**Kick-off: driverless tow tractor**

We are to develop a seatless, self-driving tow tractor that pulls trains of carts between factory halls. Our customers are integrators who sell complete cart-train systems to plants. They load their own route software, and their fitters exchange units on site, so wear parts and electronics must come out without cutting or welding.

What they need:

- Tow 5 t of unbraked carts at 6 km/h on the level.
- Start, climb, stop and hold with that train on 5 % ramps, in rain too. It may go slower there.
- Couple and uncouple unattended. The drawbars have DIN 74054 eyes, 40 mm inside and 100 mm outside, at 265, 320 or 375 mm above the floor. An eye may stand 30 mm off line.
- Run on 48 V with 5 kW of traction power, for 3 hours of driving with a full train between charges. Existing chargers touch two contacts on the right flank, 64 mm apart and centred 232 mm above the floor.
- Turn within an outer radius of 2.5 m.
- Keep all four wheels on the ground where one side of the road is 30 mm out of true.
- Carry 100 kg of loose goods, spread on a rear deck.
- Stay within 2.2 m long, 1.15 m wide and 2.3 m high, for hall doors and aisles, and 1,250 kg, for the plants' lifts.
- Find its way without marks in the floor, and stop with its train before it reaches a person, to ISO 3691-4.
- Withstand splashing water, IP24.
- When dead, be steered by hand and pulled out of the way.

We plan 200 a year. This is a middle-priced product: cost matters, but a stopped assembly line costs the plant more than a better part. Processes and suppliers are open.

The designer's answer:

**What a 5 t train asks for**

I allow 1,100 kg for the tractor, so with deck load and train 6.2 t move. At 1.5 % rolling resistance that takes 6,200 × 9.81 × 0.015 = 0.91 kN on the level. A 5 % ramp adds 3.04 kN, which makes 3.95 kN. Two other cases matter: a front wheel pushed against a kerb with full traction, and a train that pushes while the tractor brakes.

**Driving from the back**

A driven front axle would put motor and steering in one place. But it carries only about 4.3 kN, and the drawbar's pull takes off another 1 kN, so on dry ground (friction 0.8) it grips with 2.6 kN. The rear axle carries about 6.5 kN and gains that 1 kN, so I drive it.

At a tyre radius of 190 mm the ramp needs 750 N m. A 48 V, 5 kW induction motor on a 25:1 transaxle gives 450 N m rated and 950 peak, and the transaxle is good for 1,000. At 2,500 rpm the wheels turn at 100 rpm, which is 2.0 m/s. Rated torque covers 2.4 % without end; 5 % uses the peak, for short stretches.

**Stopping carts that have no brakes**

Only the rear tyres brake. In rain (friction 0.4), with load moving forward, they hold about 2.3 kN. One strong brake would lock them, so it has two stages. The first, 16 N m, gives 16 × 25 / 0.19 = 2.1 kN. The second adds 9 N m at a standstill, and the two hold 3.3 kN.

Four steel ballast plates, 44 kg each, stand behind the axle. Without them the wet tyres would hold only 1.5 kN, and the first stage would lock them.

From 2 m/s on the level, brake and rolling resistance slow the train at 0.49 m/s². With 0.3 s of reaction it stops in 4.7 m, inside the nose radar's 9 m field. An inclinometer lowers the speed limit on a fall, down to 0.5 m/s at 5 %. There the first stage alone wouldn't stop the train, so both must close at once, and in rain the wheels may lock. The stop circuit as drawn still keeps the second for a standstill, so its logic must change.

**Four wheels on a twisted road**

Both axles trail on two arms with rubber bushes and carry the body on coil springs. A front beam fixed to both arms could roll only by what the rubber gives. So the beam turns on a 50 mm trunnion in a swing frame, by 2.5° each way. That is 39 mm from wheel to wheel.

The kerb case sizes the trunnion: 5 kN at 443 mm is 2.2 kN m, or 181 MPa in its journal. It is of 42CrMo4.

**Steering from one arm**

Two steering actuators would need two drives kept in step. One servo with a 100:1 gearbox stands on the beam and moves a centre arm with two tie rods. At full lock the wheels stand at 52° and 35°, which puts the bumper's corner on a radius of 2.2 m.

With the deck loaded, turning both free wheels on the spot takes 2 × 0.8 × 2.4 kN × 110 mm / √8 = 150 N m, a little more at full lock. The gear gives 200 rated and 400 peak. If kerbs keep the wheels from rolling, full lock can stall it, and the tractor must creep as it steers.

**Catching an eye that nobody guides**

Two flared jaws, 70 mm apart, catch the eye in height. Two cheeks in a V catch it 40 mm to either side and centre it under a 28 mm pin. In the middle of the pin 4.2 kN gives 40 MPa. The eye presses a switch, and only then does the pin drop.

An actuator in line above the pin would put its 160 mm body over the raised pin, in a hood of about 850 mm. I stand it beside the pin and join them with a yoke, so at the middle hitch height the hood ends at 713 mm. The price is a side load in the pin's guide. Five rows of tapped holes in the tail plate give the three hitch heights.

**A body of plate and sheet**

Moulded panels need a tool each, which 200 sets a year hardly repay, and their low weight is no use to a tractor that carries ballast. The frame is of 10 and 20 mm plate, laser-cut and welded. The skins are mostly 3 and 4 mm steel, and every one is flat, folded or rolled about a straight line. Only the wheel caps are injection-moulded, in ASA.

Welded parts scatter, so the joints allow for it. Each pivot bush has a picked shim, nominally 3 mm, on either side. Cover and hoop each sit on pins in slots, and their screw holes give 3 mm to each side.

The deck lid is 1.5 mm sheet on five tube ribs. Someone will step on it, and with a 1.5 mm wall 1 kN on one rib would give about 280 MPa, over S235's yield. So the ribs are of S355 with a 2 mm wall, which brings that down to about 230 MPa and makes the lid 1.4 kg heavier. With 100 kg spread on its mat, two ribs alone would see about 66 MPa.

**Sensors above, current below**

A lidar on the deck would look into the tower and the carts, so a hoop carries it 2 m up, and a second one looks down at the road. The hoop's legs leave 604 mm free between them for the console. Three safety scanners watch the flanks and the tail.

The battery, 51.2 V and 210 Ah, sits between the axles. On the level the train takes about 2.6 kW with the electronics, so 10.7 kWh last about 4 hours. The main leads are 35 mm², behind a 300 A fuse. Most leads from the tower to the tail run in trays along both flanks and pass plates through 24 mm holes, so an 18 mm plug fits through. The hitch's leads then run on inside the tail.

**Order of assembly and service**

The frame, the tower and its skins are welded and painted first. Then come ballast and scanners, and both axles from below, each built up with its springs. Wheels, hitch, bumper and power plate follow, then the hoop, the front cover and the tested electronics plate. The battery goes in from above and the lid closes it.

Four screws free the lid. Eight free the tower's rear door, behind which lie the electronics and, under a roof on wing screws, the steering servo.

**Does it meet the brief?**

- 5 t at 6 km/h: met, 7.2 km/h.
- 5 % ramps: the dry climb has the torque, 950 N m against 750. But the motor is rated for 450, so how long it bears 750 must be worked out from its heating and the plants' ramp lengths. Dry holding is met: 3.3 kN of brake and 0.91 of rolling resistance against 3.04. Stopping, dry or wet, is missed until both brake stages close at once. Climbing is missed in rain, where the tyres manage only about 3 %. Wet holding and stopping at 5 % have about 0.2 kN in hand, and only with rolling resistance counted, so they must be tested first. Hub motors with spring brakes in the front wheels must cure both: with the deck empty, all four tyres then grip with 0.4 × 10.8 = 4.3 kN, and the climb takes 6,100 × 9.81 × 0.065 = 3.9 kN, close enough to call for a test in rain. The torques of front and rear brakes have to be worked out together so that no wheel locks, and the hub motors add cost and mass. Hubs and bearings fill the 6 inch rims now, so whether such motors fit is still to be checked.
- Coupling: met, 40 mm to either side, at the one height of the three that the hitch is bolted to, and missed at the other two. A train of another height means moving four bolts and the hitch's leads. Must one tractor serve mixed heights? If so, a powered lift has to take the place of the four bolts.
- 48 V and 5 kW: met. Three hours: 4 by calculation, to be tested.
- Charger contacts: met, 64 mm apart at 232 mm.
- Turning radius: met, 2.2 m.
- Twisted road: met, 39 mm.
- Deck load: met when spread. It isn't meant as a step, but a rib bears one: 1 kN gives about 230 MPa, and S355 yields at 355.
- Size: met, 1,936 × 1,036 × 2,088 mm over bumper, contacts, hitch and lidar, and about 1,110 mm wide with the front wheels at full lock.
- Mass: 1,100 kg, an estimate to be weighed, as is the axle split.
- Marker-free navigation, ISO 3691-4 and IP24: to be tested.
- Dead tractor: one handle at the tail opens the traction and steering brakes, and must open those in the front wheels too. A tow eye sits under the nose. The hand force is to be tested. At the tyre it would be 150 N m / 0.2 m = 750 N, too much, so the servo needs a shaft end for a crank: 150 / 100 = 1.5 N m, plus losses. The brake's release lever lies over that end now, under the servo's roof, so the crank's way in must be worked out.
- Exchange on site: met for electronics, battery, axles and hitch, which are all screwed in. The trunnion is welded, so a worn one is changed with its beam.
- Cost: not costed. A sum for 200 a year, with the hub motors in it, is due before release.

The tow eye is the lowest point, 65 mm above the floor, and will touch high sills first.

The model that follows still lacks the front hub motors with their brakes, the brake logic for falls, and the crank. All three hold up its release, the first two because people could be hurt.

design.py (build123d, millimetres) builds the pieces and their assembly, and ends with product, the parts list, where each made piece names the folder of its shop programs. Its other words: bodies: what moves as one, the first standing still; joins: how the copies of a body hold; joints: a tree, each at 0 in the pose drawn; stops: copies that meet at the end of a range; loops: pins that close a linkage; couples: gears, screws, belts and cables; rolls: how it runs on the floor; springs: their two ends; cables: drawn only; order: each copy with the way it comes from, and how far; show: about six seconds of the product at work; along: threaded on before the wire is fixed; carries: the load of its use; yearly: how many are made in a year; spec: the ratings, loads, sizes and flows of such a product; drives: what moves each axis; tools: tool points with their payload; unit: two parts of one bought reducer or screw. Part 1 of 5:

FILE: design.py
"""Seatless autonomous tow tractor, 5 t. The nose points to -y, the tractor's left is +x, the origin lies under the front axle."""

import functools
import math

from build123d import *


def sin(angle):
    return math.sin(math.radians(angle))


def cos(angle):
    return math.cos(math.radians(angle))


def tan(angle):
    return math.tan(math.radians(angle))


def polar(radius, angle, centre=(0, 0)):
    return centre[0] + radius * cos(angle), centre[1] + radius * sin(angle)


def corners(a, b, centre=(0, 0)):
    return [(centre[0] + i * a, centre[1] + j * b) for i in (1, -1) for j in (1, -1)]


def pair(a, b=0):
    return [(a, b), (-a, b)]


def through(a, b, c):
    return Plane(a, z_dir=(Vector(b) - Vector(a)).cross(Vector(c) - Vector(a)))


LEFT, RIGHT = SIDES = (1, -1)
UP, DOWN, FORE, AFT, PORT, STARBOARD = (0, 0, 1), (0, 0, -1), (0, -1, 0), (0, 1, 0), (1, 0, 0), (-1, 0, 0)
PITCH = {3: 0.5, 4: 0.7, 5: 0.8, 6: 1, 8: 1.25, 10: 1.5, 12: 1.75, 16: 2, 22: 1.5}
CLEAR = {3: 3.4, 4: 4.5, 5: 5.5, 6: 6.6, 8: 9, 10: 11, 12: 13.5, 16: 17.5, 22: 22.4}
CLINCH = {4: (5.4, 7.9, 2), 5: (6.4, 8.7, 2), 6: (8.7, 11, 4)}  # clinch nuts: hole, body, height
FLOAT = 3  # what a hole gives to each side where two weldments meet
WASHER = {6: (18, 1.6), 10: (30, 2.5)}  # large captive washers, ISO 10644: outside, thickness

# Wheels: 15 x 4.5-8 behind, 6 inch rims in front, five M12 bolts on a 100 circle
WHEELBASE, FRONT_R, REAR_R = 1040, 160, 190
FRONT_SEAT_R, FRONT_LIP_R, REAR_SEAT_R, REAR_LIP_R = 76, 94, 101.5, 126
FLANGE_X, TYRE_IN, TYRE_OUT, RIM_IN, RIM_OUT, RIM_T, DISC_T = 450, -62, 48, -57, 43, 4, 6
SPIGOT_D, CAP_SEAT, CAP_FACE, CAP_WINDOWS = 62, 39, 52, 5
WHEEL_BOLTS = [polar(50, 72 * k) for k in range(5)]

# White body
HALF_WIDTH, NOSE_Y, BACK_Y, TAIL_Y, SILL_Z = 500, -340, 170, 1290, 85
SKIRT_T, SKIN_T, TRIM_T, THIN_T = 4, 3, 2, 1.5
INNER = HALF_WIDTH - SKIRT_T
NOSE_R, SHOULDER_R, TOWER_R, ROOF_R = 100, 66, 28, 33
CREASE_Z, KNEE_Z, BROW_Z, SHOULDER_LEAN, TOWER_LEAN, ROOF_SLOPE = 433, 735, 1332, 29, 19.5, 31
KNEE_Y = NOSE_Y + (KNEE_Z - CREASE_Z) * tan(SHOULDER_LEAN)
BROW_Y = KNEE_Y + (BROW_Z - KNEE_Z) * tan(TOWER_LEAN)
KNEE_X, FACET_LOW_Z, FACET_TIP_Z, TOWER_FOOT_X, TOWER_TOP_X = 445, 486, 650, 492, 462
SHOULDER_FACE = Plane((0, NOSE_Y, CREASE_Z), PORT, (0, -cos(SHOULDER_LEAN), sin(SHOULDER_LEAN)))
TOWER_FACE = Plane((0, KNEE_Y, KNEE_Z), PORT, (0, -cos(TOWER_LEAN), sin(TOWER_LEAN)))
ROOF_FACE = Plane((0, BROW_Y, BROW_Z), PORT, (0, -sin(ROOF_SLOPE), cos(ROOF_SLOPE)))
FACET_FACE = through((HALF_WIDTH - 1, BACK_Y, FACET_TIP_Z), (KNEE_X + 4, KNEE_Y, KNEE_Z), (HALF_WIDTH - 1, NOSE_Y + NOSE_R, FACET_LOW_Z))
FLANK_FACE = through((TOWER_FOOT_X, BACK_Y, FACET_TIP_Z), (TOWER_TOP_X, BACK_Y, BROW_Z), (KNEE_X, KNEE_Y, KNEE_Z))
OPENING_X, OPENING_Z, BACK_FOOT_Z = 376, 517, 560
FRONT_ARCH, REAR_ARCH = (-10, 160, 195), (1037, 197, 206)  # y, z, radius
SCALLOP = ((235, SILL_Z), (515, 150), (795, SILL_Z))
SKIRT_SCREWS, SKIRT_TAB = pair(468, 138), (14, 17)  # in the front arches, as (x, z); what the tab reaches inward, and up and down
LEDGE_Y, LEDGE_Z, LEDGE_FALL, LEDGE_W, LEDGE_SPAN = 225, 557, 5.4, 30, (25, 1035)
LEDGE = Plane((0, LEDGE_Y, LEDGE_Z), PORT, (0, sin(LEDGE_FALL), cos(LEDGE_FALL)))
RADAR_Z, RADAR_WINDOW, RADAR_SCREWS = 274, (232, 58), pair(128)
CHARGE_AT, CHARGE_SCREWS, CHARGE_POLES, CHARGE_BOSS = (522, 232), corners(95, 30), [(0, 32), (0, -32)], 24
DOOR_Z, DOOR_WINDOW, DOOR_SIZE = 975, (600, 620), (656, 676)
DOOR_SCREWS = corners(315, 325) + pair(315) + [(0, 325), (0, -325)]
VENTS, BAFFLE, DOOR_HOOKS, HOOK_LIP = [(0, 190), (0, -190)], (520, 140, 18), pair(200, -DOOR_WINDOW[1] / 2), 20
SEAL_T, SEAL_GAP, GASKET_T, GASKET_GAP, LID_SEAL_T = 6, 4, 3, 2, 14  # sponge rubber, squeezed by about a third

# Black cover and console
COVER_X, COVER_Y, COVER_Z, COVER_TOP_Z, CONSOLE_SLOPE, COVER_R = 410, -307, 498, 1288, 39, 50
COVER_TOP_Y = KNEE_Y + (COVER_TOP_Z - KNEE_Z) * tan(TOWER_LEAN)
CONSOLE = Plane((0, COVER_TOP_Y, COVER_TOP_Z), PORT, (0, -sin(CONSOLE_SLOPE), cos(CONSOLE_SLOPE)))
SCREEN_AT, SCREEN_WINDOW, SCREEN_SCREWS = (0, -158), (198, 137), corners(107, 55)
BUTTONS, SELECTORS, LEGEND_T = pair(33, -312), pair(98, -312), 1
LAMP_X, LAMP_Z, LAMP_WINDOW, LAMP_SCREWS = 323, 641, (58, 152), [(0, 88), (0, -88)]
SIDE_BUTTON_AT, SOCKET_AT, SOCKET_SCREWS = (-231, 988), (-228, 845), [(0, 58), (0, -58)]
COVER_SCREWS, COVER_PIN, COVER_FLANGE, PLUG_D = [(391, v) for v in (90, 270, 440)], (391, 355), (50, 480), 22
COVER_TOP_V, CONSOLE_GAP = (COVER_TOP_Z - KNEE_Z) / cos(TOWER_LEAN), 13

# Hoop and its sensors
HOOP_X, HOOP_T, HOOP_TOP_Z, HOOP_R, HOOP_FOOT_Z = 372, 70, 1965, 85, 1150
HOOP_BACK_Y, HOOP_FOOT_Y, HOOP_LEAN = 95, -116, 6.4
HOOP_IN_X, HOOP_MID_X, SOFFIT_Z, SOFFIT_T, LEG_T = HOOP_X - HOOP_T, HOOP_X - HOOP_T / 2, 1892, 5, 4
HOOP_FACE = Plane((0, HOOP_FOOT_Y, HOOP_FOOT_Z), PORT, (0, -cos(HOOP_LEAN), sin(HOOP_LEAN)))
FOOT_T, FOOT_IN, FOOT_WAY = 12, -76, (0, 10)
FOOT_BOLTS, FOOT_PIN = [(-57, y) for y in (-78, -40, -2)], (-57, 60)
ANTENNA_AT, ANTENNA_H, ANTENNA_SCREWS, ANTENNA_WAY_Z = (-190, HOOP_BACK_Y + 45), 15, pair(28), 1912  # behind the crossbar
STRIP_AT, STRIP_SIZE = (35, 1598), (306, 16)
LEG_COVER_AT, LEG_COVER_SCREWS = (25, 1594), corners(45, 172) + pair(45)
LIDAR_Y, LIDAR_BASE_T, LIDAR_POST, LIDAR_PLATE_T, LIDAR_D, LIDAR_H = 35, 4, 21, 6, 100, 92
LIDAR_PLATE, LIDAR_POSTS, LIDAR_SCREWS = (152, 108, 10), corners(64, 42), [polar(38, 90 + 120 * k) for k in range(3)]
TILT, TILT_Y, TILT_W, TILT_T, TILT_REACH = 33, -88, 125, 5, 122
TILT_FACE = Plane((0, TILT_Y, SOFFIT_Z), PORT, (0, -sin(TILT), cos(TILT)))
WAY_D = 24  # every lead's plug, 18 across at most, passes these holes; a split grommet closes them afterwards
TILT_BOLTS, TILT_SCREWS, TILT_WAY = corners(45, 35, (0, 25)), corners(25, 30), (0, 40)

# Deck lid
LID_X, LID_Z, LID_FRONT_Y, LID_BACK_Y, LID_R = 485, 622, 180, 1250, 9
GRIPS, GRIP_WINDOW, CUP_AT, CUP_D, CUP_DEPTH, CUP_T = [(668, 573), (964, 573)], (86, 30), (1118, 546), 96, 42, 1.5
LID_TABS, TAB_T, TAB_HOLE, RIB = (110, 995), 6, 20, (30, 20, 2, 2 * LID_X - 20)  # a rib bears a person's step
LID_RIBS = [LID_FRONT_Y + RIB[0] / 2 + 230 * k for k in range(5)]
MAT_Y, MAT_SIZE, PENDANT_AT = 605, (800, 550, 3), (225, 1010)
MAGNETS = pair(50)

# Switch panel in a notch of the lid's rear wall, as (x, z)
PANEL_X, PANEL_Y, PANEL_TOP_Z, PANEL_T = (190, 415), LID_BACK_Y - 3, 580, 4
ISOLATOR_AT, ISOLATOR_SCREWS, ISOLATOR_STUDS, RELEASE_AT, GLAND_AT = (240, 505), corners(28, 28), pair(17.5, -30), (322, 530), (382, 540)

# Bumper
BUMPER_X, BUMPER_Y, BUMPER_Z, BUMPER_T, BUMPER_R = 512, -404, 96, 12, 4200
BUMPER_ARM_X, BUMPER_ARM_W, BUMPER_SCREWS = 322, 44, pair(11, -357)
EDGE_SCREWS = [polar(BUMPER_R - 14, a - 90, (0, BUMPER_Y + BUMPER_R)) for a in (-6, -2, 2, 6)]
EDGE_HOLE = 6.5  # the holes in the safety edge's track take up the scatter of its long row

# Frame
PLATE_T, FLOOR_T, STRAP_T, TAIL_T, FRAME_Z, FLOOR_Z, DECK_Z, SHELF_Z = 10, 10, 8, 20, 100, 412, 437, 310
FRONT_RAIL_X, RAIL_X, MEMBER_Y, FRONT_WALL_Y, REAR_WALL_Y = 235, 362, NOSE_Y + SKIRT_T, 220, 735
FLOOR_TOP, DECK_TOP, TAIL_IN = FLOOR_Z + FLOOR_T, DECK_Z + FLOOR_T, TAIL_Y - TAIL_T
POST, POST_WALL, POST_YS, BAR_Y, BAR_ZS = 40, 4, (-90, 140), -78, (692, 1112)
BALLAST_T, BALLAST_PLATES, BALLAST_Z, BALLAST_BOLTS = 25, 4, 104, corners(240, 90, (0, 272))
TAIL_LAMP, TAIL_WAY, EDGE_WAY, RADAR_WAY = (430, 320), (430, 1225), (-120, -260), (-85, -260)
CHARGE_WAYS, SIDE_WAY, DECK_WAY = [(-428, CHARGE_AT[0]), (-428, CHARGE_AT[0] - 40)], (428, 565), (-335, 1152)
TRAY_X, TRAY_SPAN, TRAY_H = 446, (190, 760), 40
SERVO_HOOD, SERVO_FLANGE, ROOF_SCREWS, ANGLE_WAY = (200, 200, 4, 215), (248, 216, 6), corners(113, 70), (-135, 40)
ROOF_WAYS = [(55, 10), (55, 46), (0, 28)]  # the servo's power, its encoder and its brake's release, whose lever swings aft toward its way as the axle droops
TOW_EYE, TOW_EYE_D = (-298, 87), 22

# Safety scanners: one under the hitch, and one upside down behind each scallop, through which it looks
SCANNER_Z, SCANNER_ENTRY, SCANNER_GUARD, GUARD_Z = 98, 21, (190, 130), 177
SCANNER_SCREWS = corners(61, 11, (0, SCANNER_ENTRY))
SIDE_SCANNER_AT, SCANNER_PAD_T, SCANNER_PAD_SCREWS = (SCALLOP[1][0], 175), 15, pair(45, 14)

# Suspension
PIVOT_OUT, EYE_D, EYE_L, BUSH_D, BUSH_L, SHIM_T, ARM_T = 48, 50, 60, 40, 66, 3, 15  # a shim on each side of a bush takes up the weldments' scatter
FRONT_PIVOT_Y, REAR_PIVOT_Y = MEMBER_Y + PLATE_T + PIVOT_OUT, REAR_WALL_Y + PLATE_T + PIVOT_OUT
FRONT_ARM_X, REAR_ARM_X = FRONT_RAIL_X - SHIM_T - BUSH_L / 2, RAIL_X - SHIM_T - BUSH_L / 2
FRONT_BUMP, REAR_BUMP = 4, 4.5
SPRING_D, SPRING_WIRE, SPRING_L, SPRING_COILS, SEAT_T, SEAT_H = 84, 12, 195, 8, 6, 15
FRONT_FREE, REAR_FREE = 221, 231  # at 71 N/mm the springs carry the body at its ride height
FRONT_SPRING_X, REAR_SPRING_X, FRONT_BUFFER_X, REAR_BUFFER_X = 178, 304, FRONT_RAIL_X + 7, RAIL_X + PLATE_T / 2
BUFFER_D, BUFFER_H, BUFFER_PAD = 30, 36, (36, 50)
PAD_X, PAD_HALF, ARM_BOLTS = REAR_ARM_X - ARM_T / 2, 40, (925, 982)
ARM_DOWELS, DOWEL_D, DOWEL_L, DOWEL_SEAT, DOWEL_HOLE = [(sum(ARM_BOLTS) / 2, z) for z in (24, -24)], 12, 30, 16, 12.05
FRONT_DAMPER, REAR_DAMPER = (120, -110, 378), (RAIL_X - 20, 1115, 365)  # the upper eyes
DAMPER_LOW_Z, DAMPER_OUT, DAMPER_EYE, DAMPER_HOLE, DAMPER_SHIM = 165, 225, 40, 12.3, 2  # a fork is wider than its eye by the shim
LUG_REACH, CHEEK_X = FLOOR_Z - FRONT_DAMPER[2], (DAMPER_EYE + PLATE_T) / 2
STAY_ENDS, STAY_T = ((-295, 858), (285, 955)), 8

# Front axle and steering
BEAM_X, BEAM_Y, BEAM_Z, BEAM_W, BEAM_H, BEAM_WALL, BEAM_R = 295, -40, 165, 60, 80, 8, 10
BEAM_TOP, BEAM_BOTTOM, BEAM_FRONT, BEAM_BACK = BEAM_Z + BEAM_H / 2, BEAM_Z - BEAM_H / 2, BEAM_Y - BEAM_W / 2, BEAM_Y + BEAM_W / 2
BEAM_WEB_SUNK, BEAM_WEB_PLAY = 8, 0.3
ROLL, TRUNNION_D, COLLAR_T, TRUNNION_SCREWS = 2.5, 50, 8, pair(13)
SLEEVE_D, SLEEVE_L, ROLL_BUSH_D, ROLL_BUSH_L, ROLL_FLANGE_T, END_PLAY, GREASE_AT = 70, 128, 55, 30, 2.5, 0.2, 46
CROSS_TUBE = (60, 100, 6, 2 * FRONT_ARM_X - ARM_T)
CROSS_Y = FRONT_DAMPER[1] - LUG_REACH - CROSS_TUBE[0] / 2
KINGPIN_X, KINGPIN_D, FORK_T, FORK_R, KING_BUSH_D, KING_BUSH_L = 355, 25, 20, 30, 28, 25
KING_BUSH_PRESS, ROLL_BUSH_PRESS = 0.06, 0.08  # a loose bush is this much larger, outside and inside; in its seat the bore closes to H9
KING_BUSH = (KINGPIN_D + 0.03 + KING_BUSH_PRESS, KING_BUSH_D + KING_BUSH_PRESS, KING_BUSH_L)
KNUCKLE_D, KNUCKLE_X, KNUCKLE_BACK, KNUCKLE_H, KNUCKLE_FLAT, THRUST_D, THRUST_H = 90, 27, 32, 68, 38, 42, 11
INNER_BEARING, OUTER_BEARING = (25, 52, 16.25), (20, 47, 15.25)  # 30205 and 30204: bore, outside, width
INNER_AT, OUTER_AT, SEAL_AT, SPINDLE_END, HUB_START, HUB_END = 40, 88, 31, 124, 29, 112
HUB_SEAL, CUP_PRESS, CONE_PLAY = (35, 52, 7), 0.06, 0.015  # the cups turn and are tight; the cones stand, and slide on g6 seats
NUT_AT, HUB_FACE = OUTER_AT + OUTER_BEARING[2], FLANGE_X - KINGPIN_X
HUB_WASHER_T, CASTLE_NUT, SPLIT_PIN_D = 3, (7, 13, 22), 4  # castle nut DIN 937: hexagon's height, whole height, crown
SPLIT_PIN_AT = NUT_AT + HUB_WASHER_T + sum(CASTLE_NUT[:2]) / 2
LEVER_T, LEVER_L, LEVER_SPLAY, LEVER_FOOT, LEVER_HALF, LEVER_SCREWS = 20, 63, 10, 35, 32, pair(19)
LEVER_PIN = polar(LEVER_L, 90 - LEVER_SPLAY, (KINGPIN_X, KNUCKLE_FLAT))
# At 43 degrees of the centre arm the wheels stand at 52.4 and 35, and the inner rod meets its lever at 31; the inner lever's stop is at 54.5
STEER_Y, STEER_PIN, STEER_RANGE, WHEEL_LOCK, STEER_RATIO = 40, (45, 96), 43, 54.5, 100
STEER_HUB_R, STEER_EYE_R, MOUNT_T, GEARBOX_H, SERVO_H = 36, 14, 12, 150, 180
STEER_SHAFT, SHAFT_SEAT, SHAFT_END, KEY_W, KEY_L, KEY_TOP = 25, -5, -55, 8, 40, 15.8  # size 120 planetary gearbox, key to DIN 6885
BALL_W, ROD_END_L, ROD_THREAD, ROD_ENGAGED = 22, 50, 30, 18
LEVER_TOP, GEARBOX_Z = FRONT_R + LEVER_T / 2, BEAM_TOP + MOUNT_T
TIE_Z = LEVER_TOP + BALL_W / 2
TIE_L = math.dist((STEER_PIN[0], STEER_Y + STEER_PIN[1]), LEVER_PIN)
TIE_ROD_L = round(TIE_L - 2 * ROD_END_L + 2 * ROD_ENGAGED)
GEARBOX_SCREWS, SERVO_SCREWS = [polar(50, 45 + 90 * k) for k in range(4)], [polar(45, 45 + 90 * k) for k in range(4)]
SENSOR_PLATE_SCREWS, ANGLE_SCREWS = pair(45, BEAM_Y), [(0, 26), (0, -26)]

# Transaxle, motor and brake, as (y, z) from the axle's centre
FINAL_MODULE, FINAL_TEETH, FIRST_MODULE, FIRST_TEETH, HELIX = 2.5, (15, 75), 2, (16, 80), 15
COUNTER_ANGLE, INPUT_ANGLE = 100, 142
COUNTER_AT = polar(FINAL_MODULE * sum(FINAL_TEETH) / 2, COUNTER_ANGLE)
INPUT_AT = polar(FIRST_MODULE * sum(FIRST_TEETH) / 2, INPUT_ANGLE, COUNTER_AT)
CASE_X, CASE_WALL, FINAL_X, FIRST_X, DIFF_X = (-235, -80), 22, (-211, -175), (-127, -104), -166
ROOM_X = (CASE_X[0] + CASE_WALL, CASE_X[1] - CASE_WALL)
AXLE_TUBE_D, HALF_SHAFT_D, HUB_BEARING_X = 70, 30, 405
MOTOR_D, MOTOR_L, BRAKE_L, ENCODER_L, MOTOR_STUDS, STUD_TOP = 190, 250, 52, 24, (60, 100, 140), 134
MOTOR_SPIGOT, BRAKE_SPIGOT, SPIGOT_H, SPIGOT_PLAY = 130, 60, 3, 0.04
MOTOR_SCREWS, BRAKE_SCREWS = [polar(106, a) for a in (25, 115, 205, 275)], [polar(66, 90 + 120 * k) for k in range(3)]

# Hitch for a DIN 74054 drawbar eye, 40 inside and 100 outside: the top of its hood stands over the deck
HITCH_Z, HITCH_STEP, HITCH_BOLT_X, HITCH_BACK_T, HITCH_BACK_SPAN, HITCH_CHASE = 320, 55, 110, 20, (-75, 90), 64
JAW_OPEN, JAW_T, JAW_W, JAW_FLAT, JAW_FLARE, JAW_R, JAW_LIP = 70, 12, 170, 135, 25, 36, 70
EYE_SEAT, FUNNEL_ANGLE, FUNNEL_SPAN = 50.5, 45, (-19, 57)  # the cheeks catch an eye 40 to either side, and seat it under the pin
EYE_SENSOR, EYE_SCREWS, FEELER, FEELER_STEMS, FEELER_TRAVEL = (40, 60, 14), pair(13, -22), (12, 60, 4), [(0, 16), (0, -16)], 6
PIN_Y, PIN_D, PIN_TIP_Z, PIN_LIFT, YOKE_Z, ACTUATOR_X = 1380, 28, 258, 100, 580, 95
JAW_Y, HITCH_SHELF_Z = TAIL_Y + HITCH_BACK_T, HITCH_Z + HITCH_BACK_SPAN[1]
HITCH_SHELF_TOP, GUIDE_D, YOKE_T, YOKE_W, ROD_TIP_D, RELEASE_PIN_D = HITCH_SHELF_Z + PLATE_T, 38, 15, 35, 16, 6
JAW_HOLE, GUIDE_BORE = PIN_D + 0.2, PIN_D + 0.6  # the pin bears on the jaws before it touches its guide
ACTUATOR_SCREWS = corners(32, 26)
PIN_SENSOR_AT, PIN_SENSOR_L, PIN_SENSOR_GAP, BRACKET_H, BRACKET_SCREWS = (40, PIN_Y), 50, 2.5, 130, pair(7.5, 34)
HOOD_AT, HOOD, HOOD_FLANGE, HOOD_SCREWS = (62, PIN_Y), (200, 100, 3, 285), (272, 116, 5), pair(122)

# Battery and electrics
BATTERY, BATTERY_Z, MOUNT_H = (685, 480, 290), 115, 30
BATTERY_Y, BATTERY_EARS, BATTERY_EYES = (FRONT_WALL_Y + PLATE_T + REAR_WALL_Y) / 2, corners(410, 170), corners(150, 215)
BATTERY_PORTS = {"plus": (290, 190), "minus": (230, 190), "charge plus": (-290, 60), "charge minus": (-290, 0), "key": (-290, -70), "can": (-290, 150), "can out": (-230, 190)}
HEAT_AT, HEAT_SIZE, HEAT_SCREWS = (40, 1158), (700, 166, 10), corners(310, 68)
RACK_SIZE, RACK_SCREWS, ISOLATOR_H = (570, 460, 6), corners(262, (BAR_ZS[1] - BAR_ZS[0]) / 2), 20
RACK = Plane((0, BAR_Y + ISOLATOR_H + RACK_SIZE[2], sum(BAR_ZS) / 2), STARBOARD, AFT)
BOARD_AT, BOARD_SIZE, BOARD_SCREWS, STANDOFF_H = (-150, -5), (160, 100, 1.6), corners(75, 45) + [(0, 45), (0, -45)], 6
PLUGS = {name: (-56 + 28 * (k % 5), 33 - 66 * (k // 5)) for k, name in enumerate(
    ["supply", "can", "buttons", "eye", "horn", "hitch", "enable", "left tail lamp", "front lamps", "strips"])} | {"right tail lamp": (72, 0)}
HORN_AT = (150, -230)
# Cased units: place on their plate, size, screw, sockets, socket diameter
UNITS = {
    "Inverter": ((-130, 0), (230, 150, 62), 6, 10, 16),
    "Contactor": ((60, 0), (70, 60, 70), 5, 3, 14),
    "Fuse holder": ((296, 0), (70, 44, 32), 5, 2, 16),
    "Branch fuse": ((235, -60), (50, 36, 32), 5, 2, 14),
    "Computer": ((-125, 150), (220, 140, 66), 5, 6, 16),
    "Ethernet switch": ((85, 165), (110, 80, 34), 4, 5, 14),
    "Router": ((205, 120), (70, 90, 28), 4, 3, 14),
    "Safety controller": ((110, 5), (190, 100, 58), 4, 23, 14),
    "Steering drive": ((-185, -140), (150, 95, 48), 4, 6, 16),
    "Converter 24 V": ((-25, -140), (120, 95, 44), 4, 4, 16),
    "Converter 12 V": ((100, -140), (70, 95, 36), 4, 3, 16),
    "Fuse box": ((212, -140), (100, 95, 38), 4, 6, 16),
    "Inertial unit": ((0, -200), (60, 50, 26), 4, 2, 14),
}
ON_HEAT_PLATE, ON_RACK = list(UNITS)[:4], list(UNITS)[4:12]
UNIT_FOOT, SOCKET_H = 3, 12


def unit_screws(name):
    """The screw holes of a cased unit, about its middle."""
    _, (length, width, _), screw, _, _ = UNITS[name]
    return corners(length / 2 + 8, width / 2 - 14) if length > 200 else pair(length / 2 + screw + 2)


def unit_sockets(name):
    """The sockets of a cased unit, in rows on its top."""
    _, (length, width, _), _, count, _ = UNITS[name]
    row = count if length / count > 20 else min(count // 2, length // 21)
    return [((k % row - (row - 1) / 2) * length / row, 16 - width / 2 + 22 * (k // row)) for k in range(count)]


def shifted(points, by):
    return [(x + by[0], y + by[1]) for x, y in points]


# ---------------------------------------------------------------- features used throughout


def holes(points, diameter, at=(0, 0)):
    with Locations(*shifted(points, at)):
        Circle(diameter / 2, mode=Mode.SUBTRACT)


def window(at, size, radius=4):
    with Locations(at):
        RectangleRounded(*size, radius, mode=Mode.SUBTRACT)


def span(u0, u1, v0, v1, radius=0, mode=Mode.ADD):
    """A rectangle between two pairs of edges."""
    with Locations(((u0 + u1) / 2, (v0 + v1) / 2)):
        if radius:
            RectangleRounded(abs(u1 - u0), abs(v1 - v0), radius, mode=mode)
        else:
            Rectangle(abs(u1 - u0), abs(v1 - v0), mode=mode)


def block(x0, x1, y0, y1, z0, z1, mode=Mode.ADD):
    with Locations(((x0 + x1) / 2, (y0 + y1) / 2, (z0 + z1) / 2)):
        Box(abs(x1 - x0), abs(y1 - y0), abs(z1 - z0), mode=mode)


def pins(points, diameter, start, end, plane=Plane.XY, mode=Mode.ADD):
    """Cylinders square to a plane, from one height over it to another."""
    with Locations(*[plane.location * Pos(u, v, (start + end) / 2) for u, v in points]):
        Cylinder(diameter / 2, abs(end - start), mode=mode)


def bores(points, diameter, start, end, plane=Plane.XY):
    pins(points, diameter, start, end, plane, Mode.SUBTRACT)


def slab(size, radius, start, end, at=(0, 0), mode=Mode.ADD):
    """A block with rounded upright edges."""
    with BuildSketch(Plane.XY.offset(start)) as plan:
        with Locations(at):
            RectangleRounded(*size, radius)
    extrude(plan.sketch, amount=end - start, mode=mode)


def turned(section, plane=Plane.XY, mode=Mode.ADD):
    """A half section (radius, height) revolved about a plane's normal."""
    with BuildSketch(Plane(plane.origin, plane.x_dir, -plane.y_dir)) as half:
        Polygon(*section, align=None)
    revolve(half.sketch, Axis(plane.origin, plane.z_dir), mode=mode)


def belted(*circles):
    """The outline round circles (u, v, radius) that are given anticlockwise."""
    touches = []
    for (u, v, r), (p, q, s) in zip(circles, circles[1:] + circles[:1]):
        angle = math.degrees(math.atan2(q - v, p - u) - math.acos((r - s) / math.hypot(p - u, q - v)))
        touches += [polar(r, angle, (u, v)), polar(s, angle, (p, q))]
    Polygon(*touches, align=None)
    for u, v, r in circles:
        if r:
            with Locations((u, v)):
                Circle(r)


def folded(path, thickness, radius, plane):
    """The section of a strip that follows a path, with its metal on the left and bends of that radius on the path."""
    with BuildLine() as line:
        FilletPolyline(*path, radius=radius)
    edges = line.wire().order_edges()
    with BuildSketch(plane) as section:
        for edge in edges:
            near = [edge.position_at(t) for t in (0, 0.5, 1)]
            far = [p + Vector(UP).cross(edge.tangent_at(t)) * thickness for p, t in zip(near, (0, 0.5, 1))]
            with BuildLine():
                for points in (near, far):
                    Line(points[0], points[2]) if edge.geom_type == GeomType.LINE else ThreePointArc(*points)
                Line(near[0], far[0])
                Line(near[2], far[2])
            make_face()
    return section.sketch


def across(y):
    """The upright plane at y, seen from the front; it extrudes forward."""
    return Plane.XZ.offset(-y)


# ---------------------------------------------------------------- white body


def other_side(plane):
    return Plane((-plane.origin.X, plane.origin.Y, plane.origin.Z), z_dir=(-plane.z_dir.X, plane.z_dir.Y, plane.z_dir.Z))


@functools.cache
def prow(upper, inset):
    """The shape of the shoulder or, above it, of the tower: a front and two flanks with round corners, inset from the outside."""
    front, flank, radius = (TOWER_FACE, FLANK_FACE, TOWER_R) if upper else (SHOULDER_FACE, FACET_FACE, SHOULDER_R)
    with BuildPart() as shape:
        block(-800, 800, -800, BACK_Y + 40 + 20 * upper, 200 - 20 * upper, 1500)
        for plane in (front, flank, other_side(flank)):
            split(bisect_by=plane.offset(-inset), keep=Keep.BOTTOM)
        ways = [front.z_dir.cross(plane.z_dir).normalized() for plane in (flank, other_side(flank))]
        fillet([e for e in shape.edges() if any(abs(e.tangent_at().dot(way)) > 0.999999 for way in ways)], radius - inset)
    return shape.part


@functools.cache
def lower_room():
    """The room inside nose and shoulder."""
    with BuildPart() as shape:
        add(prow(False, SKIN_T))
        block(-600, 600, -600, 600, 0, 300)
    with BuildPart() as room:
        with BuildSketch(Plane.XY.offset(SILL_Z)) as plan:
            span(-INNER, INNER, NOSE_Y + SKIRT_T, BACK_Y)
            fillet(plan.vertices().group_by(Axis.Y)[0], NOSE_R - SKIRT_T)
        extrude(amount=800)
        add(shape.part, mode=Mode.INTERSECT)
    return room.part


@functools.cache
def tower_room():
    """The room inside the tower."""
    with BuildPart() as room:
        add(prow(True, SKIN_T))
        split(bisect_by=ROOF_FACE.offset(-SKIN_T), keep=Keep.BOTTOM)
        split(bisect_by=across(BACK_Y - SKIN_T))
        fillet(room.edges().sort_by(Axis.Z)[-1], ROOF_R - SKIN_T)
    return room.part


def panel(room, normals, radius, thickness):
    """A sheet laid on those faces of a room that have one of the normals, or the radius. Neighbours meet corner to corner, for the weld."""
    flat = [f for f in room.faces().filter_by(GeomType.PLANE) if any(f.normal_at().dot(Vector(n)) > 0.99999 for n in normals)]
    rolled = [f for f in room.faces().filter_by(GeomType.CYLINDER) if abs(f.radius + thickness - radius) < 0.01]
    return Solid.thicken(Shell(flat + rolled), thickness)


def make_nose():
    with BuildPart() as nose:
        add(panel(lower_room(), [FORE], NOSE_R, SKIRT_T))
        with BuildSketch(across(NOSE_Y + SKIRT_T)):
            with Locations((0, RADAR_Z)):
                RectangleRounded(*RADAR_WINDOW, 4)
            with Locations(*pair(BUMPER_ARM_X, BUMPER_Z + BUMPER_T + PLATE_T / 2)):
                RectangleRounded(BUMPER_ARM_W + 8, PLATE_T + 8, 4)
            with Locations((EDGE_WAY[0], SILL_Z)):
                SlotOverall(36, 14, rotation=90)  # way for the safety edge's cable
        extrude(amount=SKIRT_T, mode=Mode.SUBTRACT)
        bores(shifted(RADAR_SCREWS, (0, RADAR_Z)), CLEAR[4], -SKIRT_T, 0, across(NOSE_Y))
    return nose.part


def make_shoulder():
    """The sloping front with the triangular facet of each flank. Its cylindrical corners are rolled on one radius"""
    with BuildPart() as room:
        add(lower_room())
        add(prow(True, 0), mode=Mode.SUBTRACT)
        block(-OPENING_X, OPENING_X, NOSE_Y, BACK_Y + 10, OPENING_Z, BROW_Z, Mode.SUBTRACT)
    with BuildPart() as shoulder:
        add(panel(room.part, [SHOULDER_FACE.z_dir, FACET_FACE.z_dir, other_side(FACET_FACE).z_dir], SHOULDER_R, SKIN_T))
    return shoulder.part


def make_tower_side_left():
    with BuildPart() as room:
        add(tower_room())
        split(bisect_by=Plane.YZ.offset(OPENING_X))
        split(bisect_by=Plane((0, KNEE_Y, KNEE_Z - 70), z_dir=(0, sin(5), cos(5))))
    with BuildPart() as side:
        add(panel(room.part, [TOWER_FACE.z_dir, FLANK_FACE.z_dir], TOWER_R, SKIN_T))
        bores(COVER_SCREWS, 6 + 2 * FLOAT, -SKIN_T, 0, TOWER_FACE)
        with BuildSketch(TOWER_FACE), Locations(COVER_PIN):
            SlotOverall(CLEAR[6] + 2 * FLOAT, CLEAR[6])  # the cover's pin gives its height, and floats sideways
        extrude(amount=-SKIN_T, mode=Mode.SUBTRACT)
    return side.part


def make_tower_side_right():
    with BuildPart() as side:
        add(mirror(make_tower_side_left(), Plane.YZ, mode=Mode.PRIVATE))
    return side.part


def make_brow():
    """The white strip between the hoop's legs; the console's edge seals against it."""
    top = (BROW_Z - KNEE_Z) / cos(TOWER_LEAN) - SKIN_T * tan((90 - TOWER_LEAN - ROOF_SLOPE) / 2)
    with BuildPart() as brow:
        with BuildSketch(TOWER_FACE):
            span(SEAL_GAP - HOOP_IN_X, HOOP_IN_X - SEAL_GAP, COVER_TOP_V - 30, top)
        extrude(amount=-SKIN_T)
    return brow.part


COVER_HOLES = [(s * u, v) for s in SIDES for u, v in COVER_SCREWS]
DRIVER_WAYS = [(p.X, p.Z - (BACK_Y - p.Y) * tan(TOWER_LEAN)) for p in map(TOWER_FACE.from_local_coords, COVER_HOLES)]


def make_tower_back():
    """Roof and back wall in one sheet, with a plugged hole in line with each of the cover's screws."""
    with BuildPart() as room:
        add(tower_room())
        split(bisect_by=Plane.XY.offset(BACK_FOOT_Z))
        for s in SIDES:
            block(s * (HOOP_IN_X - SEAL_GAP), s * OPENING_X, NOSE_Y, HOOP_BACK_Y + SEAL_GAP + SKIN_T * sin(ROOF_SLOPE), COVER_TOP_Z, HOOP_TOP_Z, Mode.SUBTRACT)
    with BuildPart() as back:
        add(panel(room.part, [ROOF_FACE.z_dir, AFT], ROOF_R, SKIN_T))
        with BuildSketch(across(BACK_Y)):
            with Locations((0, DOOR_Z)):
                RectangleRounded(*DOOR_WINDOW, 20)
        extrude(amount=SKIN_T, mode=Mode.SUBTRACT)
        bores(shifted(DOOR_SCREWS, (0, DOOR_Z)), CLINCH[5][0], 0, SKIN_T, across(BACK_Y))
        bores(DRIVER_WAYS, PLUG_D, 0, SKIN_T, across(BACK_Y))
    return back.part


def make_back_door():
    """Service door with a grip, and an inlet and an outlet field of vents"""
    with BuildPart() as door:
        with BuildSketch():
            RectangleRounded(*DOOR_SIZE, 12)
            holes(DOOR_SCREWS, CLEAR[5])
            window((0, 0), GRIP_WINDOW, 3)
            with Locations(*VENTS), GridLocations(170, 24, 3, 4):
                SlotOverall(130, 6, mode=Mode.SUBTRACT)
        extrude(amount=THIN_T)
    return door.part


def make_door_gasket():
    with BuildPart() as gasket:
        with BuildSketch():
            RectangleRounded(*DOOR_SIZE, 12)
            window((0, 0), DOOR_WINDOW, 20)
            holes(DOOR_SCREWS, CLEAR[5])
        extrude(amount=-GASKET_T)
    return gasket.part


def make_door_hook():
    """Stands on the sill and reaches down behind it, so that the door stays without its screws"""
    slot = GASKET_GAP + SKIN_T + 1
    with BuildPart() as hook:
        with BuildSketch(Plane.YZ):
            Polygon((0, 0), (0, -slot), (4 - HOOK_LIP, -slot), (-HOOK_LIP, -slot - 4), (-HOOK_LIP, -slot - 10), (14, -slot - 10), (26, 0), align=None)
        extrude(amount=SKIN_T / 2, both=True)
    return hook.part


def make_vent_baffle():
    """Stands behind a field of vents, and keeps driven rain off the electronics"""
    width, height, depth = BAFFLE
    with BuildPart() as baffle:
        extrude(folded([(width / 2, 0), (width / 2, depth), (-width / 2, depth), (-width / 2, 0)], THIN_T, 2 * THIN_T, Plane.XZ), amount=height / 2, both=True)
    return baffle.part


def make_skirt_left():
    """The flank with both arches and the scallop; its top edge is folded in as the ledge for the lid."""
    front, bend = NOSE_Y + NOSE_R, 2 * SKIRT_T
    crease = {round(v.Y): v.Z for v in lower_room().vertices() if abs(v.X - INNER) < 1e-3 and v.Z > CREASE_Z}
    (fy, fz, fr), (ry, rz, rr) = FRONT_ARCH, REAR_ARCH
    tail_z = LEDGE_Z - (TAIL_Y - LEDGE_Y) * tan(LEDGE_FALL)
    nook = (BACK_Y, LEDGE_Z + (LEDGE_Y - BACK_Y) * tan(LEDGE_FALL))
    along = Plane(LEDGE.origin, LEDGE.y_dir, PORT)
    with BuildPart() as skirt:
        with BuildSketch(Plane.YZ.offset(INNER)) as flank:
            with BuildLine():
                Polyline((ry + rr + 34, SILL_Z + 8), (TAIL_Y, SILL_Z + 8), (TAIL_Y, tail_z), nook, (BACK_Y, crease[BACK_Y]), (front, crease[front]),
                         (front, SILL_Z), (front + 8, SILL_Z), (fy - fr, 122), (fy - fr, fz))
                ThreePointArc((fy - fr, fz), (fy, fz + fr), (fy + fr, fz))
                Polyline((fy + fr, fz), (fy + fr, 138), SCALLOP[0])
                ThreePointArc(*SCALLOP)
                Polyline(SCALLOP[2], (ry - rr, 125), (ry - rr, rz))
                ThreePointArc((ry - rr, rz), (ry, rz + rr), (ry + rr, rz))
                Polyline((ry + rr, rz), (ry + rr, 128), (ry + rr + 34, SILL_Z + 8))
            make_face()
            fillet(flank.vertices().sort_by_distance((*nook, 0))[0], 60)
        extrude(amount=SKIRT_T)
        with BuildSketch(along.offset(INNER)):
            span(LEDGE_SPAN[0] - 5, LEDGE_SPAN[1] + 5, -bend, 1)
            with Locations((LEDGE_SPAN[0] - 2.5, -bend), (LEDGE_SPAN[1] + 2.5, -bend)):
                SlotOverall(14, 5, rotation=90)  # bend reliefs
        extrude(amount=SKIRT_T, mode=Mode.SUBTRACT)
        ledge = folded([(HALF_WIDTH, -bend - 2), (HALF_WIDTH, 0), (HALF_WIDTH - LEDGE_W, 0)], SKIRT_T, bend, Plane(LEDGE.origin, PORT, -LEDGE.y_dir).offset(-LEDGE_SPAN[1]))
        extrude(ledge, amount=LEDGE_SPAN[1] - LEDGE_SPAN[0], dir=-LEDGE.y_dir)
    return skirt.part


def make_skirt_tab():
    """Stays a skirt's tip. It is tacked to the skirt while it is screwed to the bulkhead, so that their holes agree."""
    reach, half = SKIRT_TAB
    with BuildPart() as tab:
        with BuildSketch() as outline:
            span(-reach, INNER - SKIRT_SCREWS[0][0], -half, half)
            fillet(outline.vertices().group_by(Axis.X)[0], 4)
            holes([(0, 0)], CLEAR[8])
        extrude(amount=SKIRT_T)
    return tab.part


def make_skirt_right():
    with BuildPart() as skirt:
        add(mirror(make_skirt_left(), Plane.YZ, mode=Mode.PRIVATE))
        bores(shifted(CHARGE_SCREWS, CHARGE_AT), CLINCH[6][0], -HALF_WIDTH, -INNER, Plane.YZ)
        bores(shifted(CHARGE_POLES, CHARGE_AT), 32, -HALF_WIDTH, -INNER, Plane.YZ)
    return skirt.part


# ---------------------------------------------------------------- black cover

COVER_CREASE = (COVER_Y, COVER_TOP_Z - (COVER_TOP_Y - COVER_Y) * tan(CONSOLE_SLOPE))


def make_front_cover():
    """Upright front and sloping console in one sheet, notched for the hoop's legs."""
    top = polar(-CONSOLE_GAP, CONSOLE_SLOPE, (COVER_TOP_Y, COVER_TOP_Z))
    notch = (HOOP_FOOT_Y - 3.5 - COVER_TOP_Y) / cos(CONSOLE_SLOPE)
    with BuildPart() as cover:
        extrude(folded([top, COVER_CREASE, (COVER_Y, COVER_Z)], SKIN_T, COVER_R, Plane.YZ), amount=COVER_X, both=True)
        with BuildSketch(CONSOLE):
            with Locations(SCREEN_AT):
                RectangleRounded(*SCREEN_WINDOW, 4)
            for s in SIDES:
                span(s * (HOOP_IN_X - SEAL_GAP), s * (HOOP_X + SEAL_GAP), notch, 10)
        extrude(amount=-SKIN_T, mode=Mode.SUBTRACT)
        bores(shifted(SCREEN_SCREWS, SCREEN_AT), CLEAR[4], -SKIN_T, 0, CONSOLE)
        bores(BUTTONS + SELECTORS, CLEAR[22], -SKIN_T, 0, CONSOLE)
        with BuildSketch(across(COVER_Y)):
            with Locations(*pair(LAMP_X, LAMP_Z)):
                RectangleRounded(*LAMP_WINDOW, 4)
        extrude(amount=-SKIN_T, mode=Mode.SUBTRACT)
        bores([p for at in pair(LAMP_X, LAMP_Z) for p in shifted(LAMP_SCREWS, at)], CLEAR[4], -SKIN_T, 0, across(COVER_Y))
    return cover.part


def make_cheek_left():
    """The cover's side, with a flange that hangs on a pin, and is screwed to the tower from inside."""
    bend, x = 2 * SKIN_T, COVER_X - SKIN_T
    crease = (COVER_Y + SKIN_T, COVER_CREASE[1] - SKIN_T * tan(45 - CONSOLE_SLOPE / 2))
    tip = polar(-7, CONSOLE_SLOPE, polar(SKIN_T, CONSOLE_SLOPE - 90, (COVER_TOP_Y, COVER_TOP_Z)))
    with BuildPart() as cheek:
        with BuildSketch(Plane.YZ.offset(x)) as side:
            Polygon((crease[0], COVER_Z + 1), (KNEE_Y - 0.3, KNEE_Z), (KNEE_Y - 0.3 + (tip[1] - 4 - KNEE_Z) * tan(TOWER_LEAN), tip[1] - 4), tip, crease, align=None)
            fillet(side.vertices().sort_by_distance((*crease, 0))[0], COVER_R - SKIN_T)
        extrude(amount=SKIN_T)
        with BuildSketch(Plane(TOWER_FACE.origin, TOWER_FACE.y_dir, PORT).offset(x)):
            span(COVER_FLANGE[0] - 4, COVER_FLANGE[1] + 4, -1, bend)
            with Locations((COVER_FLANGE[0] - 2, bend), (COVER_FLANGE[1] + 2, bend)):
                SlotOverall(10, 4, rotation=90)  # bend reliefs
        extrude(amount=SKIN_T, mode=Mode.SUBTRACT)
        flange = folded([(OPENING_X + 3, 0), (COVER_X, 0), (COVER_X, bend + 1)], SKIN_T, bend, Plane(TOWER_FACE.origin, PORT, -TOWER_FACE.y_dir).offset(-COVER_FLANGE[1]))
        extrude(flange, amount=COVER_FLANGE[1] - COVER_FLANGE[0], dir=-TOWER_FACE.y_dir)
        bores(COVER_SCREWS, CLINCH[6][0], 0, SKIN_T, TOWER_FACE)
        bores([SIDE_BUTTON_AT], CLEAR[22], x, COVER_X, Plane.YZ)
    return cheek.part


def make_cheek_right():
    with BuildPart() as cheek:
        add(mirror(make_cheek_left(), Plane.YZ, mode=Mode.PRIVATE))
        with BuildSketch(Plane.YZ.offset(-COVER_X)):
            with Locations(SOCKET_AT):
                RectangleRounded(30, 92, 4)
        extrude(amount=SKIN_T, mode=Mode.SUBTRACT)
        bores(shifted(SOCKET_SCREWS, SOCKET_AT), CLINCH[4][0], -COVER_X, SKIN_T - COVER_X, Plane.YZ)
    return cheek.part


# ---------------------------------------------------------------- hoop: a welded box of sheet


def hoop_inside_y(z):
    """Where the inside of the hoop's leaning front lies at a height."""
    return HOOP_FOOT_Y + (z - HOOP_FOOT_Z) * tan(HOOP_LEAN) + SKIN_T / cos(HOOP_LEAN)


def arch(stretch, start):
    """The hoop seen from the front, from its foot up."""
    top, soffit = (HOOP_TOP_Z - HOOP_FOOT_Z) * stretch, (SOFFIT_Z - HOOP_FOOT_Z) * stretch
    with BuildSketch() as outline:
        span(-HOOP_X, HOOP_X, start, top)
        fillet(outline.vertices().group_by(Axis.Y)[-1], HOOP_R)
        span(-HOOP_IN_X, HOOP_IN_X, -20, soffit + start, 6, Mode.SUBTRACT)
    return outline.sketch


def make_hoop_front():
    with BuildPart() as front:
        extrude(arch(1 / cos(HOOP_LEAN), 0.5), amount=-SKIN_T)
    return front.part


def make_hoop_back():
    with BuildPart() as back:
        extrude(arch(1, 0), amount=SKIN_T)
        bores([(ANTENNA_AT[0], ANTENNA_WAY_Z - HOOP_FOOT_Z)], WAY_D, 0, SKIN_T)
    return back.part


def make_antenna_shelf():
    """Holds the antenna level with the top of the hoop, under the open sky"""
    half = ANTENNA_AT[1] - HOOP_BACK_Y
    with BuildPart() as shelf:
        with BuildSketch() as plan:
            Rectangle(2 * half, 2 * half)
            fillet(plan.vertices().group_by(Axis.Y)[-1], 30)
            holes([(0, 0)], WAY_D)
            holes(ANTENNA_SCREWS, 4)
        extrude(amount=-SOFFIT_T)
    return shelf.part


def make_hoop_band():
    """The outside of both legs and of the crossbar, rolled at the two corners."""
    with BuildPart() as room:
        with BuildSketch(across(HOOP_BACK_Y - SKIN_T)) as outline:
            span(SKIN_T - HOOP_X, HOOP_X - SKIN_T, HOOP_FOOT_Z, HOOP_TOP_Z - SKIN_T)
            fillet(outline.vertices().group_by(Axis.Y)[-1], HOOP_R - SKIN_T)
        extrude(amount=300)
        split(bisect_by=HOOP_FACE.offset(-SKIN_T - 0.35), keep=Keep.BOTTOM)
    with BuildPart() as band:
        add(panel(room.part, [UP, PORT, STARBOARD], HOOP_R, SKIN_T))
        with BuildSketch(Plane.YZ):
            with Locations(STRIP_AT):
                SlotOverall(STRIP_SIZE[0] + 1, STRIP_SIZE[1] + 1, rotation=90)
        extrude(amount=HOOP_X, both=True, mode=Mode.SUBTRACT)
        bores(shifted(LIDAR_POSTS, (0, LIDAR_Y)), CLINCH[6][0], HOOP_TOP_Z - SKIN_T, HOOP_TOP_Z)
        bores([(0, LIDAR_Y)], WAY_D, HOOP_TOP_Z - SKIN_T, HOOP_TOP_Z)
    return band.part


def make_leg_wall():
    with BuildPart() as wall:
        with BuildSketch(Plane.YZ):
            back, foot = HOOP_BACK_Y - SKIN_T, HOOP_FOOT_Z + FOOT_T
            Polygon((hoop_inside_y(foot), foot), (back, foot), (back, SOFFIT_Z), (hoop_inside_y(SOFFIT_Z), SOFFIT_Z), align=None)
            window(LEG_COVER_AT, (70, 340), 10)
            holes(LEG_COVER_SCREWS, 4, LEG_COVER_AT)
        extrude(amount=LEG_T)
    return wall.part


def make_soffit():
    with BuildPart() as soffit:
        with BuildSketch():
            span(-HOOP_IN_X - LEG_T, HOOP_IN_X + LEG_T, hoop_inside_y(SOFFIT_Z + SOFFIT_T), HOOP_BACK_Y - SKIN_T)
            holes(TILT_BOLTS, 5)
            holes([TILT_WAY], WAY_D)
        extrude(amount=SOFFIT_T)
    return soffit.part


def make_hoop_foot():
    """Closes a leg, and reaches inward under the console, where it is screwed down from above"""
    with BuildPart() as foot:
        with BuildSketch():
            span(-HOOP_T / 2, HOOP_T / 2 - SKIN_T, hoop_inside_y(HOOP_FOOT_Z + FOOT_T), HOOP_BACK_Y - SKIN_T)
            span(FOOT_IN, 0, FOOT_BOLTS[0][1] - 17, HOOP_BACK_Y - SKIN_T, 6)
            holes(FOOT_BOLTS, 10 + 2 * FLOAT)
            with Locations(FOOT_PIN):
                SlotOverall(CLEAR[8] + 2 * FLOAT, CLEAR[8], mode=Mode.SUBTRACT)
            holes([FOOT_WAY], 38)
        extrude(amount=FOOT_T / 2, both=True)
    return foot.part

def make_leg_seal():
    """A length of sponge strip, stuck round a leg where the edges of console, brow and roof meet it"""
    seam = [polar(-220, CONSOLE_SLOPE, (COVER_TOP_Y, COVER_TOP_Z)), (COVER_TOP_Y, COVER_TOP_Z), (BROW_Y, BROW_Z), polar(100, ROOF_SLOPE, (BROW_Y, BROW_Z))]
    with BuildPart() as leg:
        block(-HOOP_T / 2, HOOP_T / 2, NOSE_Y, HOOP_BACK_Y, HOOP_FOOT_Z, SOFFIT_Z)
        split(bisect_by=HOOP_FACE, keep=Keep.BOTTOM)
    with BuildPart() as seal:
        with BuildSketch(Plane.YZ):
            Polygon(*[polar(-11, 135, p) for p in seam], *[polar(4, 135, p) for p in seam[::-1]], align=None)
        extrude(amount=HOOP_T / 2 + SEAL_T, both=True)
        split(bisect_by=HOOP_FACE.offset(SEAL_T), keep=Keep.BOTTOM)
        split(bisect_by=across(HOOP_BACK_Y + SEAL_T))
        add(leg.part, mode=Mode.SUBTRACT)
    return seal.part


def make_leg_cover():
    with BuildPart() as cover:
        with BuildSketch(Plane.YZ):
            RectangleRounded(108, 366, 8)
            holes(LEG_COVER_SCREWS, CLEAR[4])
        extrude(amount=TRIM_T)
    return cover.part


def make_lidar_base():
    with BuildPart() as base:
        with BuildSketch():
            RectangleRounded(*LIDAR_PLATE)
            holes(LIDAR_POSTS, CLEAR[6])
            holes([(0, 0)], WAY_D + 10)
        extrude(amount=LIDAR_BASE_T)
    return base.part


def make_lidar_plate():
    with BuildPart() as plate:
        with BuildSketch():
            RectangleRounded(*LIDAR_PLATE)
            holes(LIDAR_POSTS, CLEAR[6])
            holes(LIDAR_SCREWS, CLEAR[6])
            holes([(0, 0)], WAY_D)
        extrude(amount=LIDAR_PLATE_T)
    return plate.part


def sleeve(bore, outside, length, lead=0.5):
    r, s = bore / 2, outside / 2
    return [(r + lead, 0), (s - lead, 0), (s, lead), (s, length - lead), (s - lead, length), (r + lead, length), (r, length - lead), (r, lead)]


POST_SECTION = sleeve(CLEAR[6], 15, LIDAR_POST, 0.4)


def make_lidar_post():
    with BuildPart() as post:
        turned(POST_SECTION)
    return post.part


def make_tilt_bracket():
    """Hangs under the crossbar, and points the near-field lidar at the road."""
    end = polar(-TILT_REACH, TILT, (TILT_Y, SOFFIT_Z))
    with BuildPart() as bracket:
        extrude(folded([(HOOP_BACK_Y - 15, SOFFIT_Z), (TILT_Y, SOFFIT_Z), end], TILT_T, 3 * TILT_T, Plane.YZ), amount=TILT_W / 2, both=True)
        pins([(0, -TILT_REACH)], TILT_W, -TILT_T, 0, TILT_FACE)
        bores(shifted(TILT_SCREWS, (0, -TILT_REACH)), CLEAR[4], -TILT_T, 0, TILT_FACE)
        bores(TILT_BOLTS, CLEAR[5], SOFFIT_Z - TILT_T, SOFFIT_Z)
        bores([TILT_WAY], WAY_D + 10, SOFFIT_Z - TILT_T, SOFFIT_Z)
    return bracket.part


# ---------------------------------------------------------------- deck lid and bumper


def on_ledge(distance, height):
    """(y, z) of a point that far along the ledge and that high over it."""
    point = LEDGE.from_local_coords((0, distance, height))
    return point.Y, point.Z


def make_lid():
    """Top, sides and rear wall in one sheet; the two rear corners are welded. With its ribs it weighs 25 kg, and it lifts straight off."""
    wall, flat_x, flat_y, flat_z = LID_X - THIN_T, LID_X - LID_R - 2, LID_BACK_Y - LID_R - 2, LID_Z - LID_R - 2
    with BuildPart() as lid:
        extrude(folded([(LID_X, DECK_TOP), (LID_X, LID_Z), (-LID_X, LID_Z), (-LID_X, DECK_TOP)], THIN_T, LID_R, across(LID_BACK_Y)), amount=LID_BACK_Y - LID_FRONT_Y, dir=FORE)
        split(bisect_by=LEDGE)
        block(-LID_X, LID_X, flat_y, LID_BACK_Y, flat_z, LID_Z, Mode.SUBTRACT)
        extrude(folded([(LID_BACK_Y, flat_z), (LID_BACK_Y, LID_Z), (flat_y, LID_Z)], THIN_T, LID_R, Plane.YZ), amount=flat_x, both=True)
        with BuildSketch(across(LID_BACK_Y)):
            span(0.5 - wall, wall - 0.5, 466, flat_z)
            span(LEDGE_W + 3 - HALF_WIDTH, HALF_WIDTH - LEDGE_W - 3, DECK_TOP + 2, 466)
            span(PANEL_X[0] + 8, PANEL_X[1] - 8, DECK_TOP - 20, PANEL_TOP_Z - 12, 10, Mode.SUBTRACT)  # notch for the switch panel
        extrude(amount=THIN_T)
        with BuildSketch(Plane.YZ):
            with Locations(*GRIPS):
                RectangleRounded(*GRIP_WINDOW, 3)
        extrude(amount=LID_X, both=True, mode=Mode.SUBTRACT)
        bores([CUP_AT], CUP_D, -LID_X, LID_X, Plane.YZ)
        bores([on_ledge(d, TAB_HOLE) for d in LID_TABS], CLEAR[6], -LID_X, LID_X, Plane.YZ)
    return lid.part


def box_tube(width, height, wall, length):
    with BuildSketch() as section:
        RectangleRounded(width, height, 2 * wall)
        RectangleRounded(width - 2 * wall, height - 2 * wall, wall, mode=Mode.SUBTRACT)
    extrude(section.sketch, amount=length / 2, both=True)


def make_lid_rib():
    with BuildPart() as rib:
        box_tube(*RIB)
    return rib.part


def make_lid_tab():
    """Tacked to the ledge while it is screwed to the lid, so that their holes agree"""
    with BuildPart() as tab:
        with BuildSketch(Plane.YZ) as outline:
            span(-18, 18, 0, TAB_HOLE + 14)
            fillet(outline.vertices().group_by(Axis.Y)[-1], 6)
            holes([(0, TAB_HOLE)], 6)
        extrude(amount=TAB_T / 2, both=True)
    return tab.part


CUP_PATH = [(CLEAR[22] / 2, 0), (CUP_D / 2 - 8, 0), (CUP_D / 2 - 4, CUP_DEPTH), (CUP_D / 2 + 9, CUP_DEPTH)]
CUP_R = 5


def make_button_cup():
    """The spun recess that shields a stop button."""
    with BuildPart() as cup:
        revolve(folded(CUP_PATH[::-1], CUP_T, CUP_R, Plane.XZ), Axis.Z)
    return cup.part


def make_deck_mat():
    with BuildPart() as mat:
        slab(MAT_SIZE[:2], 30, 0, MAT_SIZE[2])
    return mat.part


def make_bumper_rail():
    with BuildPart() as rail:
        with BuildSketch() as plan:
            span(-BUMPER_X, BUMPER_X, BUMPER_Y - 10, NOSE_Y - 4)
            with Locations((0, BUMPER_Y + BUMPER_R)):
                Circle(BUMPER_R, mode=Mode.INTERSECT)
            fillet(plan.vertices().group_by(Axis.Y)[-1], 15)
            for arm in pair(BUMPER_ARM_X):
                holes(BUMPER_SCREWS, CLEAR[8], arm)
            holes(EDGE_SCREWS, 5)
        extrude(amount=BUMPER_T)
    return rail.part


def make_bumper_arm():
    with BuildPart() as arm:
        with BuildSketch() as plan:
            span(-BUMPER_ARM_W / 2, BUMPER_ARM_W / 2, BUMPER_SCREWS[0][1] - 18, MEMBER_Y)
            fillet(plan.vertices().group_by(Axis.Y)[0], 10)
            holes(BUMPER_SCREWS, 8)
        extrude(amount=PLATE_T)
    return arm.part


# ---------------------------------------------------------------- welded frame


def make_front_member():
    with BuildPart() as member:
        with BuildSketch(Plane.XZ):
            span(NOSE_R - HALF_WIDTH + 6, HALF_WIDTH - NOSE_R - 6, FRAME_Z, 225, 5)
            holes([(EDGE_WAY[0], FRAME_Z)], 30)  # way for the safety edge's cable
        extrude(amount=-PLATE_T)
    return member.part


def make_tow_eye():
    """Takes a shackle under the nose, by which a dead tractor is pulled away."""
    root = MEMBER_Y + PLATE_T
    with BuildPart() as eye:
        with BuildSketch(Plane.YZ):
            belted((*TOW_EYE, TOW_EYE_D), (TOW_EYE[0], FRAME_Z + 40, 0), (root, FRAME_Z + 40, 0), (root, FRAME_Z, 0))
            holes([TOW_EYE], TOW_EYE_D)
        extrude(amount=PLATE_T / 2, both=True)
    return eye.part


def swung(point, pivot, angle):
    """Where a point (y, z) of an axle comes to when its arms swing up by an angle."""
    y, z = point[0] - pivot[0], point[1] - pivot[1]
    return pivot[0] + y * cos(angle) - z * sin(angle), pivot[1] + y * sin(angle) + z * cos(angle)


FRONT_STRIKE_Z = swung((BEAM_Y + BUFFER_D / 2, BEAM_TOP + BUFFER_H), (FRONT_PIVOT_Y, FRONT_R), FRONT_BUMP)[1]
REAR_STRIKE_Z = swung((WHEELBASE + BUFFER_D / 2, REAR_R + PAD_HALF + BUFFER_H), (REAR_PIVOT_Y, REAR_R), REAR_BUMP)[1]


def make_buffer_pad():
    """Welded under a rail's edge, so that the whole face of a bump buffer bears."""
    with BuildPart() as pad:
        slab(BUFFER_PAD, 6, 0, PLATE_T)
    return pad.part


def make_front_rail():
    with BuildPart() as rail:
        with BuildSketch(Plane.YZ):
            span(MEMBER_Y + PLATE_T, FRONT_WALL_Y, FRAME_Z, FLOOR_Z)
            span(-130, 190, 0, FRONT_STRIKE_Z + PLATE_T, 30, Mode.SUBTRACT)
            holes([(FRONT_PIVOT_Y, FRONT_R)], 16.3)
            holes([FRONT_DAMPER[1:]], 36)  # way to the damper's bolt
        extrude(amount=PLATE_T)
    return rail.part


def make_bulkhead(top):
    with BuildPart() as wall:
        with BuildSketch(Plane.XZ):
            Polygon((-RAIL_X - 20, FRAME_Z), (RAIL_X + 20, FRAME_Z), (INNER, FRAME_Z + 30), (INNER, top), (-INNER, top), (-INNER, FRAME_Z + 30), align=None)
        extrude(amount=-PLATE_T)
    return wall.part


def make_front_bulkhead():
    with BuildPart() as wall:
        add(make_bulkhead(FLOOR_Z))
        bores(SKIRT_SCREWS, 8, -PLATE_T, 0, Plane.XZ)
    return wall.part


def make_rear_bulkhead():
    return make_bulkhead(DECK_Z)


BAY_L = REAR_WALL_Y - FRONT_WALL_Y - PLATE_T


def make_bay_rail_left():
    """The side of the battery bay, folded out as the shelf that carries the battery."""
    with BuildPart() as rail:
        extrude(folded([(INNER, SHELF_Z), (RAIL_X, SHELF_Z), (RAIL_X, FRAME_Z)], FLOOR_T, 2.5 * FLOOR_T, Plane.XZ), amount=BAY_L / 2, both=True)
        bores([p for p in BATTERY_EARS if p[0] > 0], 8, SHELF_Z - FLOOR_T, SHELF_Z)
        bores(shifted([SIDE_WAY], (0, -BATTERY_Y)), WAY_D, SHELF_Z - FLOOR_T, SHELF_Z)
        bores(shifted(SCANNER_PAD_SCREWS, (SIDE_SCANNER_AT[0] - BATTERY_Y, SIDE_SCANNER_AT[1])), CLEAR[8], RAIL_X, RAIL_X + FLOOR_T, Plane.YZ)
    return rail.part
